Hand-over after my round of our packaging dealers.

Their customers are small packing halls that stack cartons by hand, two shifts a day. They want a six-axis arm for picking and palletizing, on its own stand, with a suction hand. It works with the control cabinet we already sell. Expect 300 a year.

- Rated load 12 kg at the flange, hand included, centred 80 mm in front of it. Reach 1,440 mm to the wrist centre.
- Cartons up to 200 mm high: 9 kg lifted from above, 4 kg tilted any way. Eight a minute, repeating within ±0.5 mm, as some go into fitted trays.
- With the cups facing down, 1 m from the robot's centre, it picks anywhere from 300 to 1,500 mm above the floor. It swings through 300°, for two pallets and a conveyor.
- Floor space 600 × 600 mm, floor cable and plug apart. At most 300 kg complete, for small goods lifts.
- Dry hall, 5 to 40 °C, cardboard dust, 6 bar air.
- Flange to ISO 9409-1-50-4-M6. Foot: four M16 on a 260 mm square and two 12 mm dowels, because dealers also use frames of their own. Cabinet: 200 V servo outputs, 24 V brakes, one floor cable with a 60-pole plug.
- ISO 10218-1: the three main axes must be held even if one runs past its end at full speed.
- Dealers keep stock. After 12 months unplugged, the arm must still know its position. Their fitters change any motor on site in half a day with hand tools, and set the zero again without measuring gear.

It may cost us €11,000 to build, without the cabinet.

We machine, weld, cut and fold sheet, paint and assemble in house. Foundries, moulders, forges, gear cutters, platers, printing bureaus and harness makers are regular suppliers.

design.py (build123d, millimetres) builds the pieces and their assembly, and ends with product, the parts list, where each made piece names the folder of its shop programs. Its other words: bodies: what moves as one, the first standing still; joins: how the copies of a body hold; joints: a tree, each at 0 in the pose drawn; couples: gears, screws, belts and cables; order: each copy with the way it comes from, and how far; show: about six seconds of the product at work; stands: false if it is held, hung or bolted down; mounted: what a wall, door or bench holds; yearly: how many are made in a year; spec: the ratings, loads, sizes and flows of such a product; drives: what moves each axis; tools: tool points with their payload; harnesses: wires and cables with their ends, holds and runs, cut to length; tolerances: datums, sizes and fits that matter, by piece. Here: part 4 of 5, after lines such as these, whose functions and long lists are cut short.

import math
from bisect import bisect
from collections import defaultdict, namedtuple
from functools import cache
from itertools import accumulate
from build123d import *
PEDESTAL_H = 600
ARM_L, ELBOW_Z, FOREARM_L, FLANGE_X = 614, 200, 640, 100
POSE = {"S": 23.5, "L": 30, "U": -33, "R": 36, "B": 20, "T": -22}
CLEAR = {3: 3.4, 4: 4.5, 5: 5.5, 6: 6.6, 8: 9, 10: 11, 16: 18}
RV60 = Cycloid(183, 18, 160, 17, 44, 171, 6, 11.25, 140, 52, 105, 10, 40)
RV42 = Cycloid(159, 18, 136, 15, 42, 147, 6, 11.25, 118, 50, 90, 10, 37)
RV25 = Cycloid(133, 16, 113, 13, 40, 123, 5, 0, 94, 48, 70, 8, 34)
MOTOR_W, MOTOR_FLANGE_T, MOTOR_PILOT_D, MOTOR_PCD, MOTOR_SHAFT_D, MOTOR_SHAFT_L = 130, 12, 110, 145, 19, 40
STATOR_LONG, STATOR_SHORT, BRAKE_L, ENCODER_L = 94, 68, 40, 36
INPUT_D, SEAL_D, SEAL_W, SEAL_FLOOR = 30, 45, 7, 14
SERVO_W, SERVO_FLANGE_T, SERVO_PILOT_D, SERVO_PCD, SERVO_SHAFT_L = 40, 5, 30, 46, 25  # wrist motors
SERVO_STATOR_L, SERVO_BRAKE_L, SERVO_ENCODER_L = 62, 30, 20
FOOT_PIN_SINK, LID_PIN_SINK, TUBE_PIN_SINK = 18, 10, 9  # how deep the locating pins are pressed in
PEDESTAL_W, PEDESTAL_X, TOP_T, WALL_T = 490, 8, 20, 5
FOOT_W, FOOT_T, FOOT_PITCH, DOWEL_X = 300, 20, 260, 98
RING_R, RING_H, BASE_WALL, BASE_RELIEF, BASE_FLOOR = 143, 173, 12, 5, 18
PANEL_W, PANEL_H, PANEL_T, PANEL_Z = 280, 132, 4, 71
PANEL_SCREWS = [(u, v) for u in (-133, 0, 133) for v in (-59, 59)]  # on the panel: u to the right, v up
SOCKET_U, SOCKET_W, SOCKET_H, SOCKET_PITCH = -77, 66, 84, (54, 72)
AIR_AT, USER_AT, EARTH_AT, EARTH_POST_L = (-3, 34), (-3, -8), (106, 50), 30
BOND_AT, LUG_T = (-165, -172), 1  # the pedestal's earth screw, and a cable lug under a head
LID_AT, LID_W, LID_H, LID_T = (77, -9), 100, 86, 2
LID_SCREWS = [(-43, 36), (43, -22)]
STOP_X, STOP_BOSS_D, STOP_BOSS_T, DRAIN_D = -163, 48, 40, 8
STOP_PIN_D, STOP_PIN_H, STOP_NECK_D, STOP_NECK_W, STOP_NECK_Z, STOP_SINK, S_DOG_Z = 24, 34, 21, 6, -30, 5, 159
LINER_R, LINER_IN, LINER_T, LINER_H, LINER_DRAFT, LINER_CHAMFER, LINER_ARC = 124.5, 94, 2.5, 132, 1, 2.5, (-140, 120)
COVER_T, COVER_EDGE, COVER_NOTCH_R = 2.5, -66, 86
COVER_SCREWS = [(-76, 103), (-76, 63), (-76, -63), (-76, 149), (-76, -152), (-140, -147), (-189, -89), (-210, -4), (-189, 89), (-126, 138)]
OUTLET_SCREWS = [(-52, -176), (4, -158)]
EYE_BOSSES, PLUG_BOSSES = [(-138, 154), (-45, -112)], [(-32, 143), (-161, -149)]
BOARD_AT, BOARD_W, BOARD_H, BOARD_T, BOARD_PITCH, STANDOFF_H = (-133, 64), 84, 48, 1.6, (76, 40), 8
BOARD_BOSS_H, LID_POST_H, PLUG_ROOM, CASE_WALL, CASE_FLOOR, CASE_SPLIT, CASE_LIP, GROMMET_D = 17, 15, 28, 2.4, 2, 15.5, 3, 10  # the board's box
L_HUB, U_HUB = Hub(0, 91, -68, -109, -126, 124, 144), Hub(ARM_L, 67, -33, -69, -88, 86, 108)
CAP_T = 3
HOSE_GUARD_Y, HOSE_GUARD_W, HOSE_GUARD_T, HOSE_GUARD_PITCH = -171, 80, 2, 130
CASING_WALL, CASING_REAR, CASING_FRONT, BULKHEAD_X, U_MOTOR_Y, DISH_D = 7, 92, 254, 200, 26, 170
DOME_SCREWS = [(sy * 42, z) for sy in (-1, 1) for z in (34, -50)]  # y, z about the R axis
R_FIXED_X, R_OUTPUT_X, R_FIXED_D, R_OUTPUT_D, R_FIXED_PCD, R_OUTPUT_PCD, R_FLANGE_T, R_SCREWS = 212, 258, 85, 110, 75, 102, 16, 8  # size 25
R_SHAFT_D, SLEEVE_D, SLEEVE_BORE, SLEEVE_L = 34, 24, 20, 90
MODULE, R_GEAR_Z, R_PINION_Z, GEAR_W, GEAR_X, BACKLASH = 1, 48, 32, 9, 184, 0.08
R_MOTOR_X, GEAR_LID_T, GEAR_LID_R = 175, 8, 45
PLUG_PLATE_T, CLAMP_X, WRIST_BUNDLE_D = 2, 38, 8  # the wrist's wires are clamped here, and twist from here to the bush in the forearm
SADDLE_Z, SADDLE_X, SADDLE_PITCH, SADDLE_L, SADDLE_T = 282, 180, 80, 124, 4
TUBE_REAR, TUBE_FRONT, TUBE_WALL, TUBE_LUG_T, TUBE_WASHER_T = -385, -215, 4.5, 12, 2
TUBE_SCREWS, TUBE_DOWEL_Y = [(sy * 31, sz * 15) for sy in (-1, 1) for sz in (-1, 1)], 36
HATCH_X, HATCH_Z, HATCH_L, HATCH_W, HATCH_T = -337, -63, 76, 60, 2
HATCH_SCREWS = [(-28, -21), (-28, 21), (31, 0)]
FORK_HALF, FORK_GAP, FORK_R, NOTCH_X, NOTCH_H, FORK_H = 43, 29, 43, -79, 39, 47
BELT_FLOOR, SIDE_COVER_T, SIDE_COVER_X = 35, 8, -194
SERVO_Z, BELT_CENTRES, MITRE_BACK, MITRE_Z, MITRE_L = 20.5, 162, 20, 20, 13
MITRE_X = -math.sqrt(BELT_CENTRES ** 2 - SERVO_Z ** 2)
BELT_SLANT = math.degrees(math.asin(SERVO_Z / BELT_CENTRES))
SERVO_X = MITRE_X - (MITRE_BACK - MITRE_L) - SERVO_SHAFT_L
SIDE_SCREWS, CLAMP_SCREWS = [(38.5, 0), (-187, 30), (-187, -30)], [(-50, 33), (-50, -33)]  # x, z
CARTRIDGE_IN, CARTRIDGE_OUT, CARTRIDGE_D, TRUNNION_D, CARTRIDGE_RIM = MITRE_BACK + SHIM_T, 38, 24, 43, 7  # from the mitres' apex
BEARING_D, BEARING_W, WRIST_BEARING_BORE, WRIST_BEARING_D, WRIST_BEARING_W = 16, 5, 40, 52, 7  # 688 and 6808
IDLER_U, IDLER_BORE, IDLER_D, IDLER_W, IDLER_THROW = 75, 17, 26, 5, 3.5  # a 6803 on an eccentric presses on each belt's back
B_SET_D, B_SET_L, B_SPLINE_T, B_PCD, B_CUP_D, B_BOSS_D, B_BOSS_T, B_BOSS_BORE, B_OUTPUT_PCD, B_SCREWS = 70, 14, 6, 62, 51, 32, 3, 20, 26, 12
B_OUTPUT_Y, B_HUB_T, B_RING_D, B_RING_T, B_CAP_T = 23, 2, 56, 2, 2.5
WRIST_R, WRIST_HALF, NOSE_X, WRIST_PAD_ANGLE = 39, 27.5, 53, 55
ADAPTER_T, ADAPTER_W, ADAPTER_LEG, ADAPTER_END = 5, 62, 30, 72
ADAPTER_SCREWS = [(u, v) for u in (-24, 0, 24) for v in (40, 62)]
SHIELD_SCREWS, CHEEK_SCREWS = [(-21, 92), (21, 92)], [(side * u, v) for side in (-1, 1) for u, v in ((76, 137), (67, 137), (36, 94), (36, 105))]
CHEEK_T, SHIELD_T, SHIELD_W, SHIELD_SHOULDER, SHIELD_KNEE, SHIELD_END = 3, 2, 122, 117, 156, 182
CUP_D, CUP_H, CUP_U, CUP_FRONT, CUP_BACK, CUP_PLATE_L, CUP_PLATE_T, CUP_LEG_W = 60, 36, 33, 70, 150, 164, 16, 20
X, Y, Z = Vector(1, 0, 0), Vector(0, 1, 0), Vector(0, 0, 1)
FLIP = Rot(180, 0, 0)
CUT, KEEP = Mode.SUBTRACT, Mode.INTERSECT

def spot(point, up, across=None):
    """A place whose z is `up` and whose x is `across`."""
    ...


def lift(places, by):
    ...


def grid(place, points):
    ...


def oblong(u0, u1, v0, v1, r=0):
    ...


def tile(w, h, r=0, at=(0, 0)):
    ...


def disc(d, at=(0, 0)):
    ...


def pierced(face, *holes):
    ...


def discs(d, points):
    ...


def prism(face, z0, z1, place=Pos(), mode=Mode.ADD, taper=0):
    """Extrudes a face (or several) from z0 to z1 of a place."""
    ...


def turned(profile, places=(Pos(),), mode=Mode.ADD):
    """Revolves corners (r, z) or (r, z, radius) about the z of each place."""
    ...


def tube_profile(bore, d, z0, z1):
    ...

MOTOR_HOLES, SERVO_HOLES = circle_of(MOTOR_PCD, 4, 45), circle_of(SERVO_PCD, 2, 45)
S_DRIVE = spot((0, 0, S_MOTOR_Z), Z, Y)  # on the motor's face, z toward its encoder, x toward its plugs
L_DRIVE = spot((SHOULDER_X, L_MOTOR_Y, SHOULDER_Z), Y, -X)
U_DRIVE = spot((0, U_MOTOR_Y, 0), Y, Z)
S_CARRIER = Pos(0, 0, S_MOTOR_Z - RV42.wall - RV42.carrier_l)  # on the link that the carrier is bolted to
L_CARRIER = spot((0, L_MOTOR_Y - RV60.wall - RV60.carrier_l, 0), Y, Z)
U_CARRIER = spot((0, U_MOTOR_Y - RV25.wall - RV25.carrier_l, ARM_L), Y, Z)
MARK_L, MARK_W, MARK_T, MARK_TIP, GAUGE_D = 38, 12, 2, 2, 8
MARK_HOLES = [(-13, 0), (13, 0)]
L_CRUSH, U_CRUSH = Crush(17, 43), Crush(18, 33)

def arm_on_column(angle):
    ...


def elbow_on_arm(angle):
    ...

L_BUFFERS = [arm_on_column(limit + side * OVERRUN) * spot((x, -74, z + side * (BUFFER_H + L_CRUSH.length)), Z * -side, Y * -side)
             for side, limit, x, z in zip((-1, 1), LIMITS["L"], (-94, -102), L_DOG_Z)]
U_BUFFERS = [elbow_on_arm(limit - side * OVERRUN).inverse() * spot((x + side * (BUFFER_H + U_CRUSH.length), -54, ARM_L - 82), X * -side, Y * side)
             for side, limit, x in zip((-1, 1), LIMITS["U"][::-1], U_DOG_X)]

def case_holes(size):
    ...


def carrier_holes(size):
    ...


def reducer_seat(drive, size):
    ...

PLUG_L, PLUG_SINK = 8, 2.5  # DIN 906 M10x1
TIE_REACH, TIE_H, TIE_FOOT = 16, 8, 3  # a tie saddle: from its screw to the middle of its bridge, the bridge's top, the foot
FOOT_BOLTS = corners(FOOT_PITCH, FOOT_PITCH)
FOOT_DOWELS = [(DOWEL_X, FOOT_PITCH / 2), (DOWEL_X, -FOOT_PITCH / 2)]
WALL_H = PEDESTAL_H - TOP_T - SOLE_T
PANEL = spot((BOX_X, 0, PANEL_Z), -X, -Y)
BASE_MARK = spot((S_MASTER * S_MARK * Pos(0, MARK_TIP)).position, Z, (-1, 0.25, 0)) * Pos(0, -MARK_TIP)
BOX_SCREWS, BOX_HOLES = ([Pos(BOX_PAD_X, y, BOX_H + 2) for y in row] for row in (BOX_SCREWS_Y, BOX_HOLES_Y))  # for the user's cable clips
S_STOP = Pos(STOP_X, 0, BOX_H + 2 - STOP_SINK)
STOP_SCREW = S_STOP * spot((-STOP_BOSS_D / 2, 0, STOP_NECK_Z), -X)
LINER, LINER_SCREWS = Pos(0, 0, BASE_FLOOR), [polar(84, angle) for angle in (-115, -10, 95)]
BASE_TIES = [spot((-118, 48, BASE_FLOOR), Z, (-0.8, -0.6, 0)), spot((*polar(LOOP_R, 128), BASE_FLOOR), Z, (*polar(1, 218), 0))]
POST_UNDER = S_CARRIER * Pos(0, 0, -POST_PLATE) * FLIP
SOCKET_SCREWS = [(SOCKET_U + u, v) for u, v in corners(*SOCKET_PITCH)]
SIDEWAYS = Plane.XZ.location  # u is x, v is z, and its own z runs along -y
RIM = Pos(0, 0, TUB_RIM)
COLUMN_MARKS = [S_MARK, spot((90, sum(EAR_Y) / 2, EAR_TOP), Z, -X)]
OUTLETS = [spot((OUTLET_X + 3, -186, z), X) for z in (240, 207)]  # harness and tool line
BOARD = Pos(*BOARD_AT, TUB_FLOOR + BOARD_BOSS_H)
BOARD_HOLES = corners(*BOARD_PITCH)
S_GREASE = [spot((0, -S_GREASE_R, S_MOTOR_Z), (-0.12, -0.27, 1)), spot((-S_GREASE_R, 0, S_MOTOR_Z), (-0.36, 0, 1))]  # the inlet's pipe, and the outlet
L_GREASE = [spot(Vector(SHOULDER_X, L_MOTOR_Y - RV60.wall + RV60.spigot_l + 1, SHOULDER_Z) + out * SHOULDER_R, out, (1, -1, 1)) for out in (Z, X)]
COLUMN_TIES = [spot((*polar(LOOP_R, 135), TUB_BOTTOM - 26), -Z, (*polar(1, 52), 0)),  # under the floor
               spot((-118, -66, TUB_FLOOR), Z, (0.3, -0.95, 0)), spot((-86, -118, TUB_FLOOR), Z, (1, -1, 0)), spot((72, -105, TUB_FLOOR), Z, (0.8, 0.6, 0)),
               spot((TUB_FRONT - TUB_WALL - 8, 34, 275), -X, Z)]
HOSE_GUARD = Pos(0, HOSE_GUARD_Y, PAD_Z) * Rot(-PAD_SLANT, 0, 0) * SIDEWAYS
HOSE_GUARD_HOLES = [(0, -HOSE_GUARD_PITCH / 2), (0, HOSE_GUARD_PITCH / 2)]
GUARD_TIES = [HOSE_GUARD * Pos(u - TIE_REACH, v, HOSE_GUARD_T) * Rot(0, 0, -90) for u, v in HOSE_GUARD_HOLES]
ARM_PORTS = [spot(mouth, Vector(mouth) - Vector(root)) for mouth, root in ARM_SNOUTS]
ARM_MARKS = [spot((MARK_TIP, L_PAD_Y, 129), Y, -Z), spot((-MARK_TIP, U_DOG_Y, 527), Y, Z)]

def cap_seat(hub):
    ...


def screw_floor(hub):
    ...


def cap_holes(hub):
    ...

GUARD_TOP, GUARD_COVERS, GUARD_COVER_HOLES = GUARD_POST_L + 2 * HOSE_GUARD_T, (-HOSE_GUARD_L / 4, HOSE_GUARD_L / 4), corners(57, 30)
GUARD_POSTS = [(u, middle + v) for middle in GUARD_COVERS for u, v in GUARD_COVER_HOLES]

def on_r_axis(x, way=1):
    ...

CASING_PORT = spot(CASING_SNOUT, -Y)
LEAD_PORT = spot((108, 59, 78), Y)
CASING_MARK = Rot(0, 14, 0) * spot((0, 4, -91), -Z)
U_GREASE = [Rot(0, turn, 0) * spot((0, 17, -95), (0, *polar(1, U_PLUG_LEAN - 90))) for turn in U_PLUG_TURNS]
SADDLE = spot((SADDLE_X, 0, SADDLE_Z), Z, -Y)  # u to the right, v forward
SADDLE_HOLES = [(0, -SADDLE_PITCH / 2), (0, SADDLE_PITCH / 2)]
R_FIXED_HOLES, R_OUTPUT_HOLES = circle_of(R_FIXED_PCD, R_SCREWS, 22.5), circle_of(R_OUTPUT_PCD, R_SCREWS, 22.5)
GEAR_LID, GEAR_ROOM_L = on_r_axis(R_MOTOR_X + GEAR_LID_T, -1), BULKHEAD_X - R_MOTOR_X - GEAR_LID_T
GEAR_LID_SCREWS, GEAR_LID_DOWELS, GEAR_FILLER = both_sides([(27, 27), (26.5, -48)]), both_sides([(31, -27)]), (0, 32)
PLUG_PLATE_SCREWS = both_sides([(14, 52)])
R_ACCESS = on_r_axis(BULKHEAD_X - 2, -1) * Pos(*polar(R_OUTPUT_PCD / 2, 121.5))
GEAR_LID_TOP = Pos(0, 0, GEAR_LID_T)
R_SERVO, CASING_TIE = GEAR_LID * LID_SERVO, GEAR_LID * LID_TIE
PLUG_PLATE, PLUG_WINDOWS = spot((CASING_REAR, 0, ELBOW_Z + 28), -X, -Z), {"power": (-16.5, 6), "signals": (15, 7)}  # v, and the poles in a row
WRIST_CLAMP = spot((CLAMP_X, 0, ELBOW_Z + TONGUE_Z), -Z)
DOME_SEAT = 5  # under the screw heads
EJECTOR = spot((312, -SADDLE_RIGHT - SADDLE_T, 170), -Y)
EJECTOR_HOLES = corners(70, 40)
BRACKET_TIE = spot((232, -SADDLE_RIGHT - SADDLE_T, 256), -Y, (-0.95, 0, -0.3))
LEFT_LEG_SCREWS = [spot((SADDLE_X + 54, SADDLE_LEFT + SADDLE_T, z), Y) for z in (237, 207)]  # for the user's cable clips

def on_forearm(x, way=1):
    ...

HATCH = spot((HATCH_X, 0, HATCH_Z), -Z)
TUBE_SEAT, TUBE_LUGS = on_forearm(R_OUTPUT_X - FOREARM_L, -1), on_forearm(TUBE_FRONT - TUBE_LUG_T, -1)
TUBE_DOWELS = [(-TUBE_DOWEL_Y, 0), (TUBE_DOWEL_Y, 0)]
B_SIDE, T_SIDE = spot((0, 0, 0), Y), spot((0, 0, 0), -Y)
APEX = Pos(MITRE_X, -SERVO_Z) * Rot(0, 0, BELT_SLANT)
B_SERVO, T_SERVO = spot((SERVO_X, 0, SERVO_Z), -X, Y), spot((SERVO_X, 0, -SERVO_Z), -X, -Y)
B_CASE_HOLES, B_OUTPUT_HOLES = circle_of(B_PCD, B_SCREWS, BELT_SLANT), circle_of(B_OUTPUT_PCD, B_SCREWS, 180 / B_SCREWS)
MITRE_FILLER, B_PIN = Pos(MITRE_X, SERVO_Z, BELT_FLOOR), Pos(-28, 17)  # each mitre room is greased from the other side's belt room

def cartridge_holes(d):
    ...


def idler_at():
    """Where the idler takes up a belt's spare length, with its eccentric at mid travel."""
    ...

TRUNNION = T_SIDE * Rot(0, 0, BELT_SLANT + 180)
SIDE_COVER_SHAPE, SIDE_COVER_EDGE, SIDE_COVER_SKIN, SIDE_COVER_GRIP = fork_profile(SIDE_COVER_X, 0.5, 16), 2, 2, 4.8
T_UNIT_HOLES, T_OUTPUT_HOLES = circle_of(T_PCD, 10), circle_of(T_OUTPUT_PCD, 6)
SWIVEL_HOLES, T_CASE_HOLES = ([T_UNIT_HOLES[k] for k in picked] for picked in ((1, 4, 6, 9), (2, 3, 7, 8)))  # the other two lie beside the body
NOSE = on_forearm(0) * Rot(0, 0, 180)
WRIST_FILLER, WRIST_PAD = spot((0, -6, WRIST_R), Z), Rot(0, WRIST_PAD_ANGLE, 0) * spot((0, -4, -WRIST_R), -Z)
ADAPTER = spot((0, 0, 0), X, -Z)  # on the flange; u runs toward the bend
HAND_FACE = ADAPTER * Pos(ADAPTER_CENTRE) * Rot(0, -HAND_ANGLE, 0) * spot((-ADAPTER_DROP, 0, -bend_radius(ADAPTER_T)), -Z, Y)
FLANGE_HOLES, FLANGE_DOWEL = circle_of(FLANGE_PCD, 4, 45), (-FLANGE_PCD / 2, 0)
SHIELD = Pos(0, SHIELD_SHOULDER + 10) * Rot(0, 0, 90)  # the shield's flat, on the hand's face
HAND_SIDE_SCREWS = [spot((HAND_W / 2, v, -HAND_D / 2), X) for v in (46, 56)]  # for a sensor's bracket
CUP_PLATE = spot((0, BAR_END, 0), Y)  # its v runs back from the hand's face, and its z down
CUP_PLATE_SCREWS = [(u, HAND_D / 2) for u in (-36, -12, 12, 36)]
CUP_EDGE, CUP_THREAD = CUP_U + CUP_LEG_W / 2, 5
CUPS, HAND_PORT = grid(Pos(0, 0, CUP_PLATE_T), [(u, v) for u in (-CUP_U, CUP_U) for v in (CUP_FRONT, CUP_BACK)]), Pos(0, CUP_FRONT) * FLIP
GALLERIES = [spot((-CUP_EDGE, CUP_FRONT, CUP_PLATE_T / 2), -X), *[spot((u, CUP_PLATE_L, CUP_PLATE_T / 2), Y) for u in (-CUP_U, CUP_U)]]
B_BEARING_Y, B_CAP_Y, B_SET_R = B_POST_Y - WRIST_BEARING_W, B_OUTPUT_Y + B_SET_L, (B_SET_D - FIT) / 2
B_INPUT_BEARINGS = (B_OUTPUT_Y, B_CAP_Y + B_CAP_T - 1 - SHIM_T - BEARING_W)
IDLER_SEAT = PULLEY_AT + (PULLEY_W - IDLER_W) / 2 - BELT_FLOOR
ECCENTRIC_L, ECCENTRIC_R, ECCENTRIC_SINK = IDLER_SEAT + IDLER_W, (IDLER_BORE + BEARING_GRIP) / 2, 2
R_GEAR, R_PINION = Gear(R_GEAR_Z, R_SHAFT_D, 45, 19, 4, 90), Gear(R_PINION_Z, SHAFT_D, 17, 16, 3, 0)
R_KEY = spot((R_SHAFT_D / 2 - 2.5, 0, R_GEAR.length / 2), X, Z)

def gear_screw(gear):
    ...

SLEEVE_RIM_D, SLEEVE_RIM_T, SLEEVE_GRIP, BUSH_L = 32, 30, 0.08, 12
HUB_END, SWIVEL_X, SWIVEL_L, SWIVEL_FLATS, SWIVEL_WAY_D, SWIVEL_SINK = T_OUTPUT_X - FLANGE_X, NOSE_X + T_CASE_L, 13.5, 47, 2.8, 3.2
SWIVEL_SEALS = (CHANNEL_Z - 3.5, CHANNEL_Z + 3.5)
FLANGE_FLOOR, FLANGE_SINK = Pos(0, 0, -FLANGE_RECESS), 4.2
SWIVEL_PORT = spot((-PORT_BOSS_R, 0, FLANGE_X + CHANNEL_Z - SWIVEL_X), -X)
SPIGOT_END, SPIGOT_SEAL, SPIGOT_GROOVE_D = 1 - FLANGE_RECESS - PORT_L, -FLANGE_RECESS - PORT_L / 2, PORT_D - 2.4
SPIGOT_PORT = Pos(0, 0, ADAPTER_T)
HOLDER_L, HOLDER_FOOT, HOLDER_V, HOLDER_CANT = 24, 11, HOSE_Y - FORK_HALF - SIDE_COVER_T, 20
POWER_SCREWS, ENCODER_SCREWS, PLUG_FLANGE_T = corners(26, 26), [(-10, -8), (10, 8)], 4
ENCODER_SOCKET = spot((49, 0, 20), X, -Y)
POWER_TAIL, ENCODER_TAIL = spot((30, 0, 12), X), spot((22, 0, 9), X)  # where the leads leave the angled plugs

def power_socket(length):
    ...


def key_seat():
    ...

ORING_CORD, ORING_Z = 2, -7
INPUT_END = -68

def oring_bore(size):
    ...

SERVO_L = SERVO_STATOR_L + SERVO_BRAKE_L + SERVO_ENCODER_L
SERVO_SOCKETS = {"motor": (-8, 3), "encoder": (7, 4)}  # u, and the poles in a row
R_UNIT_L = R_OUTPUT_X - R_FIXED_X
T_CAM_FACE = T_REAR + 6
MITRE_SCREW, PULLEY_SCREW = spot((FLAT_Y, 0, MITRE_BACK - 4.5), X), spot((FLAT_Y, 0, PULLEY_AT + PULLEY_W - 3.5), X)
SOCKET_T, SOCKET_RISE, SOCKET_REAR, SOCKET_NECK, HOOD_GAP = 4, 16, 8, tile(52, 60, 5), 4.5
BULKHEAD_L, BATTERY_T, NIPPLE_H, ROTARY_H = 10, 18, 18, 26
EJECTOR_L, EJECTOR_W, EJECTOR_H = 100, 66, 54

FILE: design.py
EJECTOR_AIR, EJECTOR_SOCKET, EJECTOR_VACUUM = spot((22, EJECTOR_W / 2, 16), Y), spot((3, EJECTOR_W / 2, 24), Y), spot((38, EJECTOR_W / 2 + 2, 38), (0.7, 1, 0))


def make_ejector():
    with BuildPart() as piece:
        prism(tile(EJECTOR_L, EJECTOR_W, 3), 0, EJECTOR_H)
        chamfer(piece.edges().group_by(Axis.Z)[-1], 2)
        prism(tile(50, 20, 2, (-15, 36)), EJECTOR_W / 2 - 1, EJECTOR_W / 2 + 2, SIDEWAYS)  # vacuum switch display
        prism(disc(24, (-25, 27)), -EJECTOR_W / 2, -EJECTOR_W / 2 - 40, SIDEWAYS)  # silencer
        prism(discs(4, EJECTOR_HOLES), 0, 10, mode=CUT)
    return piece.part


def make_suction_cup():
    """The flow valve in its nipple shuts when the cup misses the carton, so that the others hold; its ball is left out"""
    folds = [(20, 6), (CUP_D / 2 - 1, 15), (21, 25), (CUP_D / 2, CUP_H)]
    with BuildPart() as piece:
        turned([(2.5, -CUP_THREAD), (5, -CUP_THREAD), (5, 0), (8, 0), (8, 3), (20, 3), *folds, *[(r - 2.5, z) for r, z in reversed(folds)], (7, 6), (7, 14), (2.5, 14)])
    return piece.part


BOARD_SOCKETS, BOARD_SOCKET_Y = {"J1": (6, 27), "J2": (8, 12), "J3": (16, -6)}, 9.2 - BOARD_H / 2  # Micro-Fit 3.0: poles, and the place of pin 1
BOARD_PEGS = [(x - u, BOARD_SOCKET_Y - 4.3) for poles, x in BOARD_SOCKETS.values() for u in ([3] if poles == 6 else [2.15, 1.5 * poles - 5.15])]


def make_encoder_board():
    with BuildPart() as piece:
        prism(pierced(tile(BOARD_W, BOARD_H), *discs(3.2, BOARD_HOLES), *discs(3, BOARD_PEGS)), 0, BOARD_T)
    return piece.part

# The board and its plugs lie in a closed box. The lid laps over the tray's lip, and the two shut on a slit grommet in line with each plug
CASE_TOP = 2 * CASE_FLOOR + STANDOFF_H + BOARD_T + LID_POST_H
GROMMETS = {ref: spot((x - 0.75 * (poles - 2), -BOARD_H / 2 - PLUG_ROOM - CASE_WALL / 2, CASE_SPLIT), -Y) for ref, (poles, x) in BOARD_SOCKETS.items()}
GROMMET_BORES = {"J1": 4, "J2": 5, "J3": 6}
LAMP_AT, LIGHT_PIPE_D, LIGHT_PIPE_L = (-3, 17), 3, 16  # the supply lamp shines through the lid


def case_plan(grow):
    return oblong(-BOARD_W / 2 - 1 - grow, BOARD_W / 2 + 1 + grow, -BOARD_H / 2 - PLUG_ROOM - grow, BOARD_H / 2 + 1 + grow, 2 + grow)


def case_openings():
    turned(tube_profile(0, GROMMET_D, -CASE_WALL, CASE_WALL), GROMMETS.values(), CUT)
    prism(discs(CLEAR[3], BOARD_HOLES), 0, CASE_TOP, mode=CUT)


def make_board_tray():
    with BuildPart() as piece:
        prism(case_plan(CASE_WALL), 0, CASE_SPLIT)
        prism(case_plan(CASE_WALL / 2 - 0.15), CASE_SPLIT, CASE_SPLIT + CASE_LIP)
        prism(case_plan(0), CASE_FLOOR, CASE_TOP, mode=CUT)
        for at in GROMMETS.values():
            prism(tile(GROMMET_D, CASE_LIP, at=(0, CASE_LIP / 2)), -CASE_WALL, CASE_WALL, at, CUT)
        case_openings()
    return piece.part


def make_board_lid():
    with BuildPart() as piece:
        prism(case_plan(CASE_WALL), CASE_SPLIT, CASE_TOP)
        prism(case_plan(CASE_WALL / 2 + 0.15), CASE_SPLIT, CASE_SPLIT + CASE_LIP + 0.3, mode=CUT)
        prism(case_plan(0), CASE_SPLIT, CASE_TOP - CASE_FLOOR, mode=CUT)
        prism(disc(LIGHT_PIPE_D + 0.3, LAMP_AT), CASE_SPLIT, CASE_TOP, mode=CUT)
        case_openings()
    return piece.part


def make_light_pipe():
    with BuildPart() as piece:
        prism(disc(LIGHT_PIPE_D), -LIGHT_PIPE_L, 0)
        prism(disc(LIGHT_PIPE_D + 1), 0, 1)
    return piece.part


def make_grommet(bore):
    with BuildPart() as piece:
        turned(tube_profile(bore, GROMMET_D + 3, -CASE_WALL / 2 - 1.5, CASE_WALL / 2 + 1.5))
        turned(tube_profile(GROMMET_D, GROMMET_D + 4, -CASE_WALL / 2, CASE_WALL / 2), mode=CUT)
    return piece.part


BASE = Pos(0, 0, PEDESTAL_H) * Rot(0, 0, 90)
COLUMN = BASE * Rot(0, 0, POSE["S"])
ARM = COLUMN * arm_on_column(POSE["L"])
ELBOW = ARM * elbow_on_arm(POSE["U"])
FOREARM = ELBOW * Pos(FOREARM_L, 0, ELBOW_Z) * Rot(POSE["R"], 0, 0)
WRIST = FOREARM * Rot(0, -POSE["B"], 0)
FLANGE = WRIST * Pos(FLANGE_X, 0, 0) * Rot(POSE["T"], 0, 0)
HAND, SWIVEL = FLANGE * HAND_FACE, WRIST * on_forearm(SWIVEL_X)

# ================================================================ every copy, in the order of assembly
PLACES, BODIES, JOINS, SCREW_SIZES = defaultdict(list), defaultdict(list), [], {}


def place(piece, body, *places):
    """Books copies of a piece on a body, and gives their names."""
    names = [f"{piece}-{len(PLACES[piece]) + k + 1}" for k in range(len(places))]
    PLACES[piece] += places
    BODIES[body] += names
    return names


def point(frame, x=0, y=0, z=0):
    return [round(v, 3) for v in (frame * Pos(x, y, z)).position]


def way(frame, direction=Z):
    return [round(v, 6) for v in (frame * Pos(Vector(direction).normalized())).position - frame.position]


def shift(frame, x, y, z):
    return [round(b - a, 3) for a, b in zip(point(frame), point(frame, x, y, z))]


def step(names, frame=None, travel=30, direction=Z):
    return [{"put": names, "from": way(frame, direction), "travel": travel} if frame else {"put": names}]


def fit(piece, body, places, travel=30, direction=Z, join=None):
    """Steps that bring each copy in along its own z (or `direction`)."""
    steps = []
    for at in places if isinstance(places, list) else [places]:
        steps += step(names := place(piece, body, at), at, travel, direction)
        if join:
            JOINS.append([*names, *join])
    return steps


def screws(m, length, body, places, grip=0, kind="Screw"):
    """Screws in joints and drives are class 12.9, and go in with medium threadlocker, as all set screws do."""
    SCREW_SIZES[piece := f"{kind} M{m}x{length}"] = m, length, kind
    return fit(piece, body, lift(places, grip), length + 2)


def group(name, steps, frame=None, travel=30, direction=Z):
    return [{"group": name, "steps": steps}, *step(["@" + name], frame, travel, direction)]


def on(frame, places):
    return [frame * p for p in places]


def zero_marks(body, marks):
    return [s for m in marks for s in fit("Zero mark", body, m, 10) + screws(3, 6, body, grid(m, MARK_HOLES), MARK_T, "Zinc screw")]


def tie_saddles(body, saddles, travel=10, direction=Z, screw=10):
    return [s for t in saddles for s in fit("Tie saddle", body, t, travel, direction) + screws(4, screw, body, [t * Pos(0, TIE_REACH)], TIE_FOOT)]


def bolted_saddle(at, sheet_t):
    return tie_saddles("elbow", [at], screw=8 + sheet_t) + fit("Nut M4", "elbow", at * Pos(0, TIE_REACH, -sheet_t) * FLIP, 10)


def pin_steps(size, body, places, seat, travel=30):
    """A round pin and a diamond pin, whose lands stand across the line between the two, so that both enter although the holes' distance scatters."""
    first, second = places
    clocked = spot(second.position, Plane(second).z_dir, second.position - first.position)
    return fit(f"Dowel {size}", body, first, travel, join=(seat, "press")) + fit(f"Diamond pin {size}", body, clocked, travel, join=(seat, "press"))


def cycloid_steps(axis, drive, size, body, carrier, driven):
    seat = reducer_seat(drive, size)
    unit = place(f"{axis} reducer case", body, seat) + place(f"{axis} reducer carrier", driven, carrier)
    oring = fit(f"O-ring {oring_bore(size)}", body, seat * Pos(0, 0, ORING_Z), 12, -Z)
    return group(f"{axis} reducer", step(unit) + oring, seat, 30) + screws(size.case_m, 5 * size.case_m, body, grid(seat, case_holes(size)), size.flange_t)


def motor_steps(axis, drive, kind, length, body, encoder_turn=0, path=((0, 0, 260),)):
    rotor, tip = f"{axis} rotor", drive * Pos(0, 0, INPUT_END) * FLIP
    unit = (place(f"{kind} stator", body, drive) + place(f"{kind} rotor", rotor, drive) + place(f"{kind} brake", body, drive * Pos(0, 0, length))
            + place(f"{kind} encoder", body, drive * Pos(0, 0, length + BRAKE_L) * Rot(0, 0, encoder_turn)))
    bench = (step(unit) + fit("Key", rotor, drive * key_seat(), 10) + fit(f"{axis} input gear", rotor, drive, 40, -Z)
             + fit("Sealing washer", rotor, tip, 10) + screws(5, 40, rotor, [tip], 1) + motor_plugs(drive, length, body, PLACES[f"{kind} encoder"][-1]))
    way_in = {"put": [f"@{axis} motor"], "path": [shift(drive, *move) for move in path]}
    return [{"group": f"{axis} motor", "steps": bench}, way_in] + screws(8, 25, body, grid(drive, MOTOR_HOLES), MOTOR_FLANGE_T, "Zinc screw")


def seal_steps(drive, body, housing):
    return fit("Shaft seal", body, drive * Pos(0, 0, -SEAL_FLOOR), 20, join=(housing, "press"))


def stop_steps(axis, size, body, seats, link):
    return fit(f"{axis} crush tube", body, seats, 12, join=(link, "press")) + fit("Buffer", body, lift(seats, size.length), 12)


def bearing_step(size, at, housing, shaft, tight, seat, direction=Z, travel=12):
    """housing and shaft: the bodies of its rings. The press pushes on the one tight ring; the other ring slides."""
    rings = place(f"Bearing {size} outer", housing, at) + place(f"Bearing {size} inner", shaft, at)
    JOINS.append([rings[tight == "inner"], seat, "press"])
    return step(rings, at, travel, direction)


def mitre_steps(piece, at, body, direction=-Z):
    return fit(piece, body, at, 20, direction) + fit("Set screw M3x4", body, at * MITRE_SCREW * Pos(0, 0, 4), 8)


def pulley_steps(piece, at, body):
    return fit(piece, body, at, 14) + fit("Set screw M3x4", body, at * PULLEY_SCREW * Pos(0, 0, 4), 12)


def cartridge_steps(name, piece, d, at, housing, shaft, turn, gear):
    """The 689 is pressed up to the shaft's collar, the cartridge slides over it, and the 688 is pressed up to the spacer. The shim sets the mitres' backlash to 0.06."""
    cartridge, spindle = place(piece, housing, at), place("Mitre shaft", shaft, at * Rot(0, 0, turn))
    first, second = (bearing_step(size, at * Pos(0, 0, z), housing, shaft, "inner", *spindle, -Z, 35) for size, z in ((689, CARTRIDGE_OUT - BEARING_W), (688, CARTRIDGE_IN)))
    bench = (step(spindle) + first + fit("Bearing spacer", shaft, at * Pos(0, 0, CARTRIDGE_IN + BEARING_W), 30, -Z) + step(cartridge, at, 35, -Z) + second
             + fit("Mitre shim", shaft, at * Pos(0, 0, MITRE_BACK), 20, -Z) + mitre_steps(gear, at * Rot(0, 0, turn), shaft))
    return group(name, bench, at, 60) + screws(3, 8, housing, grid(at, cartridge_holes(d)), CARTRIDGE_OUT)


def servo_unit(at, body, rotor):
    return step(place("Wrist motor stator", body, at) + place("Wrist motor rotor", rotor, at) + place("Wrist motor brake", body, at * Pos(0, 0, SERVO_STATOR_L))
                + place("Wrist motor encoder", body, at * Pos(0, 0, SERVO_STATOR_L + SERVO_BRAKE_L)))


def idler_steps(axis, at):
    """The eccentric is turned by a pin until the belt is taut, and its screw then clamps it."""
    eccentric = place("Idler eccentric", "forearm", at)
    bench = step(eccentric) + bearing_step(6803, at * Pos(0, 0, IDLER_SEAT), f"{axis} idler", "forearm", "inner", *eccentric)
    return group(f"{axis} tensioner", bench, at, 20) + screws(4, 16, "forearm", [at * Pos(IDLER_THROW, 0)], ECCENTRIC_L - ECCENTRIC_SINK)


def belt_train(axis, side, servo):
    """Motor, mitre pair, rear pulley, belt and idler of B or T. With the idler out, the belt is hooked over the rear pulley's flange and slid onto the plain front one."""
    bench = servo_unit(servo, "forearm", f"{axis} rotor") + mitre_steps("Driving mitre", servo * Pos(0, 0, SERVO_X - MITRE_X), f"{axis} rotor")
    return (group(f"{axis} motor", bench, servo, 60) + screws(4, 12, "forearm", grid(servo, SERVO_HOLES), SERVO_FLANGE_T)
            + cartridge_steps(f"{axis} cartridge", "Cartridge", CARTRIDGE_D, side * APEX, "forearm", f"{axis} shaft", -BELT_SLANT, "Driven mitre")
            + fit("Taper plug", "forearm", lift([side * MITRE_FILLER], -PLUG_SINK))
            + pulley_steps("Rear pulley", side * APEX * Rot(0, 0, -BELT_SLANT), f"{axis} shaft")
            + [{"put": place("Belt", "forearm", side * APEX), "in_place": "wound"}] + idler_steps(axis, side * APEX * idler_at() * Pos(0, 0, BELT_FLOOR)))


def pedestal_steps():
    middle, edge = BASE * Pos(PEDESTAL_X, 0, -TOP_T - WALL_H / 2), PEDESTAL_W / 2 - WALL_T
    steps = step(place("Sole plate", "base", BASE * Pos(PEDESTAL_X, 0, -PEDESTAL_H)))
    steps += fit("End wall", "base", [middle * spot(X * s * edge, X * s, Y * s) for s in (1, -1)], join=("Sole plate-1", "weld"))  # MAG fillets
    steps += fit("Side wall", "base", [middle * spot(Y * s * edge, Y * s, X * -s) for s in (1, -1)], join=("Sole plate-1", "weld"))
    steps += fit("Top plate", "base", BASE * Pos(0, 0, -TOP_T))
    JOINS.extend([f"{kind} wall-{k}", "Top plate-1", "weld"] for kind in ("End", "Side") for k in (1, 2))
    JOINS.extend([f"End wall-{i}", f"Side wall-{k}", "weld"] for i in (1, 2) for k in (1, 2))
    tips = [BASE * Pos(PEDESTAL_X, 0) * Rot(0, 0, 90 * k) * Pos(PEDESTAL_W / 2, PEDESTAL_W / 2) for k in range(4)]
    return (steps + fit("Corner guard", "base", tips, 40, (1, 1, 1), ("Top plate-1", "glue"))
            + pin_steps("12x32", "base", lift(grid(BASE, FOOT_DOWELS), -FOOT_PIN_SINK), "Top plate-1")
            + screws(4, 8, "base", grid(BASE, [BOND_AT]), LUG_T, "Zinc screw"))


def foot_steps():
    """The column with both its drives, and the base under it."""
    s_drive, l_drive = COLUMN * S_DRIVE, COLUMN * L_DRIVE
    base = (step(place("Base", "base", BASE)) + tie_saddles("base", on(BASE, BASE_TIES)) + zero_marks("base", [BASE * BASE_MARK])
            + fit("Loop liner", "base", BASE * LINER, RING_H) + screws(4, 10, "base", grid(BASE * LINER, LINER_SCREWS), LINER_T)
            + [{"put": place("Stop pin", "base", BASE * S_STOP), "path": [shift(BASE, 0, 0, -STOP_PIN_H - STOP_BOSS_T - 2), shift(BASE, 0, -30, 0), shift(BASE, -140, 0, 0)]}]
            + fit("Set screw M6x12", "base", BASE * STOP_SCREW * Pos(0, 0, 12 - (STOP_BOSS_D - STOP_NECK_D) / 2), 60) + screws(5, 8, "base", on(BASE, BOX_SCREWS), 0, "Zinc screw"))
    steps = (step(place("Column", "column", COLUMN)) + tie_saddles("column", on(COLUMN, COLUMN_TIES[:3]))
             + tie_saddles("column", [COLUMN * COLUMN_TIES[3]], 250, (-0.28, 0.21, 1)) + tie_saddles("column", [COLUMN * COLUMN_TIES[4]]) + zero_marks("column", on(COLUMN, COLUMN_MARKS))
             + seal_steps(s_drive, "column", "Column-1") + seal_steps(l_drive, "column", "Column-1")
             + cycloid_steps("S", s_drive, RV42, "column", BASE * S_CARRIER, "base") + cycloid_steps("L", l_drive, RV60, "column", ARM * L_CARRIER, "arm")
             + motor_steps("S", s_drive, "Main motor", STATOR_LONG, "column", -25, [(0, 0, 102), (0, 20, 0), (0, 30, 90), (0, 0, 300)])
             + motor_steps("L", l_drive, "Main motor", STATOR_LONG, "column")
             + fit("Grease pipe", "column", COLUMN * S_GREASE[0], 12) + fit("Taper plug", "column", lift(on(COLUMN, S_GREASE[1:] + L_GREASE), -PLUG_SINK))
             + stop_steps("L", L_CRUSH, "column", on(COLUMN, L_BUFFERS), "Column-1")
             + group("base", base, BASE, 130, -Z) + screws(10, 35, "base", grid(BASE * POST_UNDER, carrier_holes(RV42))))
    seats = grid(BASE * Pos(0, 0, FOOT_T), FOOT_BOLTS)
    return group("foot", steps, BASE, 40) + fit("Washer M16", "base", seats, 10) + screws(16, 40, "base", seats, 3)


def carrier_screws(hub, size, length):
    return screws(size.carrier_m, length, "arm", grid(ARM * screw_floor(hub), carrier_holes(size)))


def arm_steps():
    guard = ARM * HOSE_GUARD
    bench = step(place("Hose guard", "arm", guard)) + fit("Guard post", "arm", lift(grid(guard, GUARD_POSTS), HOSE_GUARD_T), 10, join=("Hose guard-1", "press"))
    steps = (step(place("Lower arm", "arm", ARM)) + zero_marks("arm", on(ARM, ARM_MARKS)) + group("hose guard", bench, guard)
             + [s for t in GUARD_TIES for s in fit("Tie saddle", "arm", ARM * t, 10)] + screws(4, 12, "arm", grid(guard, HOSE_GUARD_HOLES), HOSE_GUARD_T + TIE_FOOT))
    return group("lower arm", steps, ARM, 40, -Y) + carrier_screws(L_HUB, RV60, 30)


def wrist_body_steps():
    return (step(place("Wrist body", "wrist", WRIST)) + fit("Taper plug", "wrist", lift([WRIST * WRIST_FILLER], -PLUG_SINK))
            + bearing_step(6808, WRIST * T_SIDE * Pos(0, 0, WRIST_HALF - WRIST_BEARING_W), "wrist", "forearm", "outer", "Wrist body-1")
            + bearing_step(6808, WRIST * B_SIDE * Pos(0, 0, B_BEARING_Y), "forearm", "wrist", "inner", "Wrist body-1"))


def b_joint_steps():
    """The set is built in from outside, packed with grease; ring, spline and cap go on with flange sealant. The trunnion's shim is gauged with the ring clamped down."""
    side, output, trunnion = FOREARM * B_SIDE, WRIST * B_SIDE, FOREARM * TRUNNION
    carried = (fit("B ring", "forearm", side) + fit("Trunnion shim", "forearm", trunnion * Pos(0, 0, BELT_FLOOR))
               + cartridge_steps("trunnion", "Trunnion", TRUNNION_D, trunnion, "forearm", "T cross shaft", (POSE["B"] - BELT_SLANT) % 18 - 18, "Driving mitre"))
    wave = step(place("B wave generator", "B input", side * Rot(0, 0, 180)))
    for y, direction in zip(B_INPUT_BEARINGS, (-Z, Z)):
        wave += bearing_step(688, side * Pos(0, 0, y), "forearm" if direction == Z else "wrist", "B input", "inner", "B wave generator-1", direction, 20)
    return (carried + fit("B hub", "wrist", output) + fit("B flexspline", "wrist", output) + screws(3, 12, "wrist", grid(output, B_OUTPUT_HOLES), B_OUTPUT_Y + B_BOSS_T)
            + fit("B circular spline", "forearm", side) + group("B wave generator", wave, side) + fit("Cap shim", "forearm", side * Pos(0, 0, B_INPUT_BEARINGS[1] + BEARING_W))
            + fit("B cap", "forearm", side) + screws(3, 16, "forearm", grid(side, B_CASE_HOLES), B_CAP_Y + B_CAP_T))


def nose_steps():
    """The flange takes its dowel on the bench, so that the press does not load the T bearing. Its O-rings go in greased."""
    nose, tool = WRIST * on_forearm(0), FLANGE * ADAPTER
    flange = (step(place("Tool flange", "flange", tool)) + fit("Dowel 6x12", "flange", tool * Pos(*FLANGE_DOWEL, -8), join=("Tool flange-1", "press"))
              + fit("O-ring 35", "flange", [tool * Pos(0, 0, z) for z in SWIVEL_SEALS[::-1]], 14, -Z))
    return (cartridge_steps("nose cartridge", "Cartridge", CARTRIDGE_D, WRIST * NOSE, "wrist", "T input", 180, "Driven mitre")
            + fit("T wave generator", "T input", nose) + screws(3, 16, "T input", [nose], T_CAM_FACE)
            + step(place("T reducer case", "wrist", nose) + place("T flexspline", "flange", tool * Pos(0, 0, -FLANGE_X)), nose)
            + screws(3, 30, "wrist", grid(SWIVEL, T_CASE_HOLES))
            + fit("Swivel ring", "wrist", SWIVEL) + screws(3, 40, "wrist", grid(SWIVEL, SWIVEL_HOLES), SWIVEL_L - SWIVEL_SINK)
            + fit("Rotary fitting", "wrist", SWIVEL * SWIVEL_PORT)
            + group("flange", flange, tool)
            + screws(4, 20, "flange", grid(tool * FLANGE_FLOOR, T_OUTPUT_HOLES), -FLANGE_SINK))


def forearm_steps():
    b_side, t_side = FOREARM * B_SIDE, FOREARM * T_SIDE
    steps = step(place("Wrist housing", "forearm", FOREARM)) + group("wrist body", wrist_body_steps(), FOREARM, 90, X) + b_joint_steps()
    steps += (pulley_steps("Front pulley", b_side * Rot(0, 0, 180), "B input") + pulley_steps("Front pulley", PLACES["Mitre shaft"][-1], "T cross shaft") + nose_steps()
              + belt_train("B", b_side, FOREARM * B_SERVO) + belt_train("T", t_side, FOREARM * T_SERVO)
              + fit("Side cover", "forearm", lift([b_side, t_side], FORK_HALF))
              + screws(3, 10, "forearm", grid(b_side, SIDE_SCREWS + CLAMP_SCREWS) + grid(t_side, SIDE_SCREWS), FORK_HALF + SIDE_COVER_GRIP, "Painted screw")
              + pin_steps("5x16", "forearm", grid(FOREARM * on_forearm(TUBE_FRONT + TUBE_PIN_SINK, -1), TUBE_DOWELS), "Wrist housing-1")
              + fit("Forearm tube", "forearm", FOREARM, 110, -X) + fit("Thick washer M5", "forearm", grid(FOREARM * TUBE_LUGS, TUBE_SCREWS))
              + screws(5, 25, "forearm", grid(FOREARM * TUBE_LUGS, TUBE_SCREWS), TUBE_WASHER_T))
    fixed, output = ELBOW * on_r_axis(R_FIXED_X), FOREARM * on_forearm(R_FIXED_X - FOREARM_L)
    wave, gear = (ELBOW * on_r_axis(x) * Rot(0, 0, 180 / R_GEAR_Z) for x in (R_FIXED_X, GEAR_X))
    JOINS.append(["Cable bush-1", "Wire sleeve-1", "press"])
    unit = (step(place("R circular spline", "elbow", fixed) + place("R flexspline", "forearm", output) + place("R wave generator", "R input", wave))
            + fit("Wire sleeve", "forearm", output * Pos(0, 0, R_UNIT_L), SLEEVE_L + 5, join=("R flexspline-1", "press"))  # pressed in until its barb catches
            + fit("R key", "R input", gear * R_KEY, 10) + fit("R gear", "R input", gear, 30, -Z)
            + fit("Set screw M4x6", "R input", gear * gear_screw(R_GEAR), 10))
    return (steps + group("R reducer", unit, output, 40, -Z) + screws(4, 25, "forearm", grid(FOREARM * TUBE_SEAT, R_OUTPUT_HOLES), R_FLANGE_T)
            + [{"put": place("Cable bush", "forearm", output * Pos(0, 0, R_UNIT_L + SLEEVE_RIM_T - 2 - BUSH_L)), "path": [shift(FOREARM, 24, 0, 0), shift(FOREARM, 0, 0, -100)]}])


def upper_arm_steps():
    drive, servo, lid = ELBOW * U_DRIVE, ELBOW * R_SERVO, ELBOW * GEAR_LID
    pinion = servo * Pos(0, 0, R_MOTOR_X - GEAR_X) * FLIP
    steps = (step(place("Elbow casing", "elbow", ELBOW)) + zero_marks("elbow", [ELBOW * CASING_MARK]) + stop_steps("U", U_CRUSH, "elbow", on(ELBOW, U_BUFFERS), "Elbow casing-1")
             + fit("Taper plug", "elbow", ELBOW * R_ACCESS, 120)
             + pin_steps("8x16", "elbow", lift(grid(lid, GEAR_LID_DOWELS), -LID_PIN_SINK), "Elbow casing-1", 110)
             + group("forearm", forearm_steps(), ELBOW, 95, X) + screws(4, 20, "elbow", grid(ELBOW * on_r_axis(BULKHEAD_X, -1), R_FIXED_HOLES)))
    sealed = (step(place("Gear lid", "elbow", lid)) + fit("Shaft seal", "elbow", lid * Pos(0, 0, GEAR_LID_T - SEAL_W), 20, join=("Gear lid-1", "press"))
              + fit("Taper plug", "elbow", grid(lid * GEAR_LID_TOP, [GEAR_FILLER])) + tie_saddles("elbow", [ELBOW * CASING_TIE]))
    bench = (servo_unit(servo, "elbow", "R rotor") + group("gear lid", sealed, lid, 30, -Z) + screws(4, 12, "elbow", grid(servo, SERVO_HOLES), SERVO_FLANGE_T)
             + fit("R pinion", "R rotor", pinion, 20) + fit("Set screw M3x4", "R rotor", pinion * gear_screw(R_PINION) * Pos(0, 0, -1.5), 8))
    steps += (group("R motor", bench, servo, 115) + screws(4, 16, "elbow", grid(lid, GEAR_LID_SCREWS), GEAR_LID_T)
              + seal_steps(drive, "elbow", "Elbow casing-1") + cycloid_steps("U", drive, RV25, "elbow", ARM * U_CARRIER, "arm")
              + motor_steps("U", drive, "Elbow motor", STATOR_SHORT, "elbow", 90) + fit("Grease plug", "elbow", on(ELBOW, U_GREASE)))
    return group("upper arm", steps, ARM, 40, Y) + carrier_screws(U_HUB, RV25, 25)


def motor_plugs(drive, length, body, encoder):
    # The plug housings come with the motor, and are opened again to take their leads
    power, signal = drive * power_socket(length), encoder * ENCODER_SOCKET
    return (fit("Power plug", body, power, 12) + screws(3, 10, body, grid(power, POWER_SCREWS), PLUG_FLANGE_T, "Zinc screw")
            + fit("Encoder plug", body, signal, 12) + screws(3, 10, body, grid(signal, ENCODER_SCREWS), PLUG_FLANGE_T, "Zinc screw"))


def wiring_steps():
    """What the harness ends in, and what holds it."""
    panel, board = BASE * PANEL * Pos(0, 0, PANEL_T), COLUMN * BOARD
    steps = []
    for hub, piece in ((L_HUB, "Shoulder cap"), (U_HUB, "Elbow cap")):
        steps += fit(piece, "arm", ARM * cap_seat(hub)) + screws(4, 10, "arm", grid(ARM * cap_seat(hub), cap_holes(hub)), CAP_T, "Painted screw")
    steps += (fit("Conduit gland", "column", on(COLUMN, OUTLETS), 14) + fit("Conduit gland", "arm", on(ARM, ARM_PORTS), 14) + fit("Conduit gland", "elbow", ELBOW * CASING_PORT, 14)
              + fit("Lead gland", "elbow", ELBOW * LEAD_PORT, 12)
              + fit("Board tray", "column", board, 60) + fit("Standoff", "column", lift(grid(board, BOARD_HOLES), CASE_FLOOR))
              + fit("Encoder board", "column", board * Pos(0, 0, CASE_FLOOR + STANDOFF_H), 70)
              + fit("Lid post", "column", lift(grid(board, BOARD_HOLES), CASE_FLOOR + STANDOFF_H + BOARD_T))
              + [s for ref, at in GROMMETS.items() for s in fit(f"Grommet {GROMMET_BORES[ref]}", "column", board * at, 20, Y)])
    bench = (step(place("Connector panel", "base", BASE * PANEL)) + fit("Base socket", "base", panel * Pos(SOCKET_U, 0))
             + screws(4, 8, "base", grid(panel, SOCKET_SCREWS), SOCKET_T, "Zinc screw") + fit("Earth post", "base", grid(panel, [EARTH_AT]))
             + screws(4, 10, "base", grid(panel, [EARTH_AT]), EARTH_POST_L + LUG_T, "Zinc screw")
             + fit("Nut M4", "base", BASE * PANEL * Pos(*EARTH_AT, -LUG_T) * FLIP, 10) + fit("Air inlet", "base", panel * Pos(*AIR_AT)) + fit("User socket", "base", panel * Pos(*USER_AT)))
    steps += group("panel", bench, panel, 40) + screws(5, 12, "base", grid(panel, PANEL_SCREWS), 0, "Zinc screw")
    steps += fit("Floor plug", "base", FLOOR_PLUG, join=("Base socket-1", "snap"))  # two push-button latches
    plate, ejector = ELBOW * PLUG_PLATE, ELBOW * EJECTOR
    steps += (group("plug plate", step(place("Plug plate", "elbow", plate)) + bolted_saddle(ELBOW * WRIST_CLAMP, PLUG_PLATE_T), plate)
              + screws(4, 10, "elbow", grid(ELBOW * on_r_axis(CASING_REAR, -1), PLUG_PLATE_SCREWS), PLUG_PLATE_T))
    bench = (step(place("Valve bracket", "elbow", ELBOW * SADDLE)) + fit("Ejector", "elbow", ejector)
             + screws(4, 10, "elbow", grid(ejector * FLIP, EJECTOR_HOLES), SADDLE_T, "Zinc screw") + bolted_saddle(ELBOW * BRACKET_TIE, SADDLE_T)
             + screws(4, 10, "elbow", on(ELBOW, LEFT_LEG_SCREWS), 0, "Zinc screw") + fit("Nut M4", "elbow", [ELBOW * at * Pos(0, 0, -SADDLE_T) * FLIP for at in LEFT_LEG_SCREWS], 10))
    return steps + group("valve box", bench, ELBOW, 200) + screws(8, 16, "elbow", grid(ELBOW * SADDLE, SADDLE_HOLES), SADDLE_T)

def cover_steps():
    lid, rim, dome = BASE * PANEL * Pos(*LID_AT, PANEL_T), COLUMN * RIM, ELBOW * on_r_axis(CASING_REAR, -1)
    bench = step(place("Battery lid", "base", lid)) + fit("Battery", "base", lid * FLIP, join=("Battery lid-1", "glue"))  # a hook-and-loop pad, from which it pulls off
    return (group("battery", bench, lid, 30) + screws(4, 6, "base", grid(lid, LID_SCREWS), LID_T, "Zinc screw")
            + fit("Board lid", "column", COLUMN * BOARD, 50) + screws(3, 6, "column", grid(COLUMN * BOARD, BOARD_HOLES), CASE_TOP, "Zinc screw")
            + fit("Light pipe", "column", COLUMN * BOARD * Pos(*LAMP_AT, CASE_TOP), 20, join=("Board lid-1", "glue"))
            + fit("Tray cover", "column", rim) + fit("Outlet lid", "column", rim, 12) + screws(5, 10, "column", grid(rim, COVER_SCREWS + OUTLET_SCREWS), COVER_T, "Painted screw")
            + screws(8, 8, "column", grid(rim, PLUG_BOSSES))
            + fit("Guard cover", "arm", [ARM * HOSE_GUARD * Pos(0, v, GUARD_TOP) * FLIP for v in GUARD_COVERS], 30, -Z)
            + screws(3, 10, "arm", grid(ARM * HOSE_GUARD, GUARD_POSTS), GUARD_TOP, "Painted screw")
            + fit("Elbow cover", "elbow", ELBOW, 45, -X) + screws(4, 12, "elbow", grid(dome, DOME_SCREWS), DOME_SEAT)
            + fit("Hatch", "forearm", FOREARM * HATCH) + screws(4, 8, "forearm", grid(FOREARM * HATCH, HATCH_SCREWS), HATCH_T, "Painted screw"))


def hand_steps():
    tool, plate, t_side = FLANGE * ADAPTER, HAND * CUP_PLATE, FOREARM * T_SIDE
    cups = (step(place("Cup plate", "flange", plate)) + fit("Gallery plug", "flange", on(plate, GALLERIES)) + fit("Suction cup", "flange", on(plate, CUPS))
            + fit("Tube nipple M10", "flange", plate * HAND_PORT))
    adapter = (step(place("Hand adapter", "flange", tool)) + fit("Centring spigot", "flange", tool, 10, -Z, ("Hand adapter-1", "press"))
               + fit("O-ring 9.5", "flange", tool * Pos(0, 0, SPIGOT_SEAL), 10, -Z) + fit("Tube nipple M10", "flange", tool * SPIGOT_PORT, 10))
    bench = (step(place("Hand body", "flange", HAND)) + group("cups", cups, plate) + screws(6, 30, "flange", grid(plate, CUP_PLATE_SCREWS), CUP_PLATE_T)
             + screws(4, 6, "flange", on(HAND, HAND_SIDE_SCREWS), 0, "Zinc screw")
             + fit("Hand cheek", "flange", HAND) + screws(4, 10, "flange", grid(HAND, CHEEK_SCREWS), CHEEK_T, "Zinc screw")
             + fit("Hand shield", "flange", HAND * SHIELD * Pos(0, 0, CHEEK_T)) + screws(5, 12, "flange", grid(HAND, SHIELD_SCREWS), CHEEK_T + SHIELD_T, "Zinc screw"))
    return (fit("Hose holder", "forearm", FOREARM * HOLDER, 20, Y) + screws(3, 25, "forearm", grid(t_side, CLAMP_SCREWS), FORK_HALF + SIDE_COVER_T + HOLDER_FOOT)
            + group("adapter", adapter, tool, 20) + screws(6, 12, "flange", grid(tool, FLANGE_HOLES), ADAPTER_T)
            + group("hand", bench, HAND, 50, Y) + screws(5, 12, "flange", grid(HAND, ADAPTER_SCREWS), ADAPTER_T, "Zinc screw"))


FLOOR_PLUG = BASE * PANEL * Pos(SOCKET_U, 0, PANEL_T + SOCKET_T + HOOD_GAP)
HOLDER = spot((CLAMP_SCREWS[0][0], -FORK_HALF - SIDE_COVER_T, 0), X, Z)
ORDER = pedestal_steps() + foot_steps() + arm_steps() + upper_arm_steps() + wiring_steps() + cover_steps() + hand_steps()


# ================================================================ wiring
# The controller stands in a cabinet of its own; all rails come from it through the floor cable and the 60-pole base socket.
#   200 V three-phase from one servo amplifier an axis: S and L 9.5 A (29 A peak), U 5.3 A (16 A), R, B and T 1.6 A (5.6 A); pins 1 to 36 with the brakes.
#   24 V brake outputs, one an axis: 0.4 A (S, L, U) and 0.25 A (R, B, T). The cabinet's stop button drops the amplifiers' contactor and these outputs.
#   Encoder data, pins 37 to 54: each encoder has a screened pair of its own to its amplifier, which terminates the pair and earths the screen.
#   24 V 0.3 A control supply, pins 55 and 56, to the encoder board, which makes 5 V 0.9 A; 4.8 V at least reach the farthest encoder. Pin 57 earths the board's screens.
#   The 3.6 V battery feeds only the encoders' BAT inputs, 0.2 mA in all while the cabinet is off: 16 months of standstill. Pin 58 is the frame's earth.
#   Tool line: 24 V 0.15 A for the ejector's suction valve, blow-off valve and vacuum switch from the user socket, and 6 bar from the air inlet.
MOTOR_WIRES = {"S": (14, 9.5, 0.4), "L": (14, 9.5, 0.4), "U": (18, 5.3, 0.4), "R": (22, 1.6, 0.25), "B": (22, 1.6, 0.25), "T": (22, 1.6, 0.25)}  # AWG, amps, brake amps
# The cores of each signal cable: net, colour, amps
SCREEN = ("SCREEN", "bare drain wire", 0)
SUPPLY_CORES = [("+5V", "red", 0.15), ("GND", "black", 0.15), ("BAT", "orange", 0.001), SCREEN]
TRUNK_CORES = [("+24V", "red", 0.3), ("GND", "black", 0.3), SCREEN]
TOOL_CORES = [("TOOL_24V", "brown", 0.15), ("TOOL_0V", "blue", 0.15), ("SUCK", "white", 0.1), ("BLOW", "grey", 0.1), ("VACUUM_OK", "black", 0.02)]
ENCODER_PORTS = {"J2": "SL", "J3": "URBT"}
TRUNK_PINS = {"+24V": 1, "SCREEN": 2, "VBAT": 3, "GND": 4}  # J1 of the board; pin 6 is the battery's return
POWER_ENDS = {**{axis: (f"{axis} motor", 1) for axis in "SLUR"}, "B": ("wrist power", 1), "T": ("wrist power", 7)}  # end and first pin
SIGNAL_ENDS = {**{axis: (f"{axis} encoder", 1) for axis in "SLUR"}, "B": ("wrist signals", 1), "T": ("wrist signals", 8)}
GLAND_MID = 6


def encoder_pins(ref, axis):
    """An encoder's four pins on a two-row socket of the board."""
    k, row = 2 * ENCODER_PORTS[ref].index(axis), 2 * len(ENCODER_PORTS[ref])
    return k + 1, row + k + 1, k + 2, row + k + 2


def end(copy, by, frame, **more):
    return {"on": copy, "by": by, "at": point(frame), "out": way(frame), "row": way(frame, X), **more}


def copy_at(piece, at):
    return f"{piece}-{[point(p) for p in PLACES[piece]].index(point(at)) + 1}"


def tie(at, bundle):
    return {"tie": copy_at("Tie saddle", at), "at": point(at, z=TIE_H + bundle / 2), "along": way(at, X)}


def gland(at, piece="Conduit gland"):
    return {"by": copy_at(piece, at), "at": point(at, z=GLAND_MID), "along": way(at)}


def grommet(ref):
    at = COLUMN * BOARD * GROMMETS[ref]
    return {"by": copy_at(f"Grommet {GROMMET_BORES[ref]}", at), "at": point(at), "along": way(at)}


def nipple(piece, at, height=NIPPLE_H):
    return end(copy_at(piece, at), "fitting", at * Pos(0, 0, height))


def led(frame, *points):
    return [point(frame, *p) for p in points]


def covered(cover, *via):
    return {"via": list(via), "cover": cover}


def motor_ends():
    ends = {}
    for k, (axis, motor, copy) in enumerate((("S", "Main motor", 1), ("L", "Main motor", 2), ("U", "Elbow motor", 1))):
        how = {"keyed": "by the lead's length", "fitted_in_place": axis == "U"}  # the U leads pass a gland first
        ends[f"{axis} motor"] = end(f"{motor} stator-{copy}", "M23 6", PLACES["Power plug"][k] * POWER_TAIL, drawn=f"Power plug-{k + 1}", **how)
        ends[f"{axis} encoder"] = end(f"{motor} encoder-{copy}", "M12 8", PLACES["Encoder plug"][k] * ENCODER_TAIL, drawn=f"Encoder plug-{k + 1}", **how)
    return ends


def servo_ends(axis, at, **more):
    copy = copy_at("Wrist motor stator", at).replace("stator", "encoder")
    return {f"{axis} {name}": end(copy, f"Micro-Fit 2x{poles}", at * Pos(u, 8, SERVO_L), keyed="by a marker sleeve", **more) for name, (u, poles) in SERVO_SOCKETS.items()}


def plate_ends(turn, other):
    """One half of the two plug pairs in the plug plate."""
    return {f"wrist {name}": end("Plug plate-1", f"Micro-Fit 2x{poles}", ELBOW * PLUG_PLATE * Pos(0, v, PLUG_PLATE_T) * Rot(0, 0, 90) * turn, mates=f"{other}.wrist {name}", fitted_in_place=True)
            for name, (v, poles) in PLUG_WINDOWS.items()}


def later(items):
    return {name: {**item, "after": "@valve box"} for name, item in items.items()}


def motor_wires(axis, start, finish):
    """start and finish: an end, and the first of its six pins."""
    awg, amps, brake = MOTOR_WIRES[axis]
    poles = [(f"{axis}_U", awg, "red", amps), (f"{axis}_V", awg, "white", amps), (f"{axis}_W", awg, "blue", amps), ("PE", awg, "green-yellow", 0),
             (f"{axis}_BRAKE+", 24, "black", brake), (f"{axis}_BRAKE-", 24, "grey", brake)]
    return [[net, *(f"{name}.{pin + k}" for name, pin in (start, finish)), f"AWG{size} {colour} PTFE flex 600 V", load] for k, (net, size, colour, load) in enumerate(poles)]


def signal_cable(cores, mm2, d, start, finish):
    """start and finish: an end, and its pins or the first of them."""
    pins = [range(first, first + len(cores)) if isinstance(first, int) else first for _, first in (start, finish)]
    count = len(cores) - (SCREEN in cores)
    kind = f"{count}x{mm2} {'screened ' * (SCREEN in cores)}{'twisted-pair ' * (count == 2)}robot cable"
    return {"kind": kind, "d": d, "from": start[0], "to": finish[0], "cores": [[net, str(a), str(b), colour, amps] for (net, colour, amps), a, b in zip(cores, *pins)]}


def data_pair(axis, mm2, d, start, finish):
    return signal_cable([(f"{axis}_DATA+", "blue", 0.02), (f"{axis}_DATA-", "white", 0.02), SCREEN], mm2, d, start, finish)


def data_end(name, first):
    return name, first + len(SUPPLY_CORES)
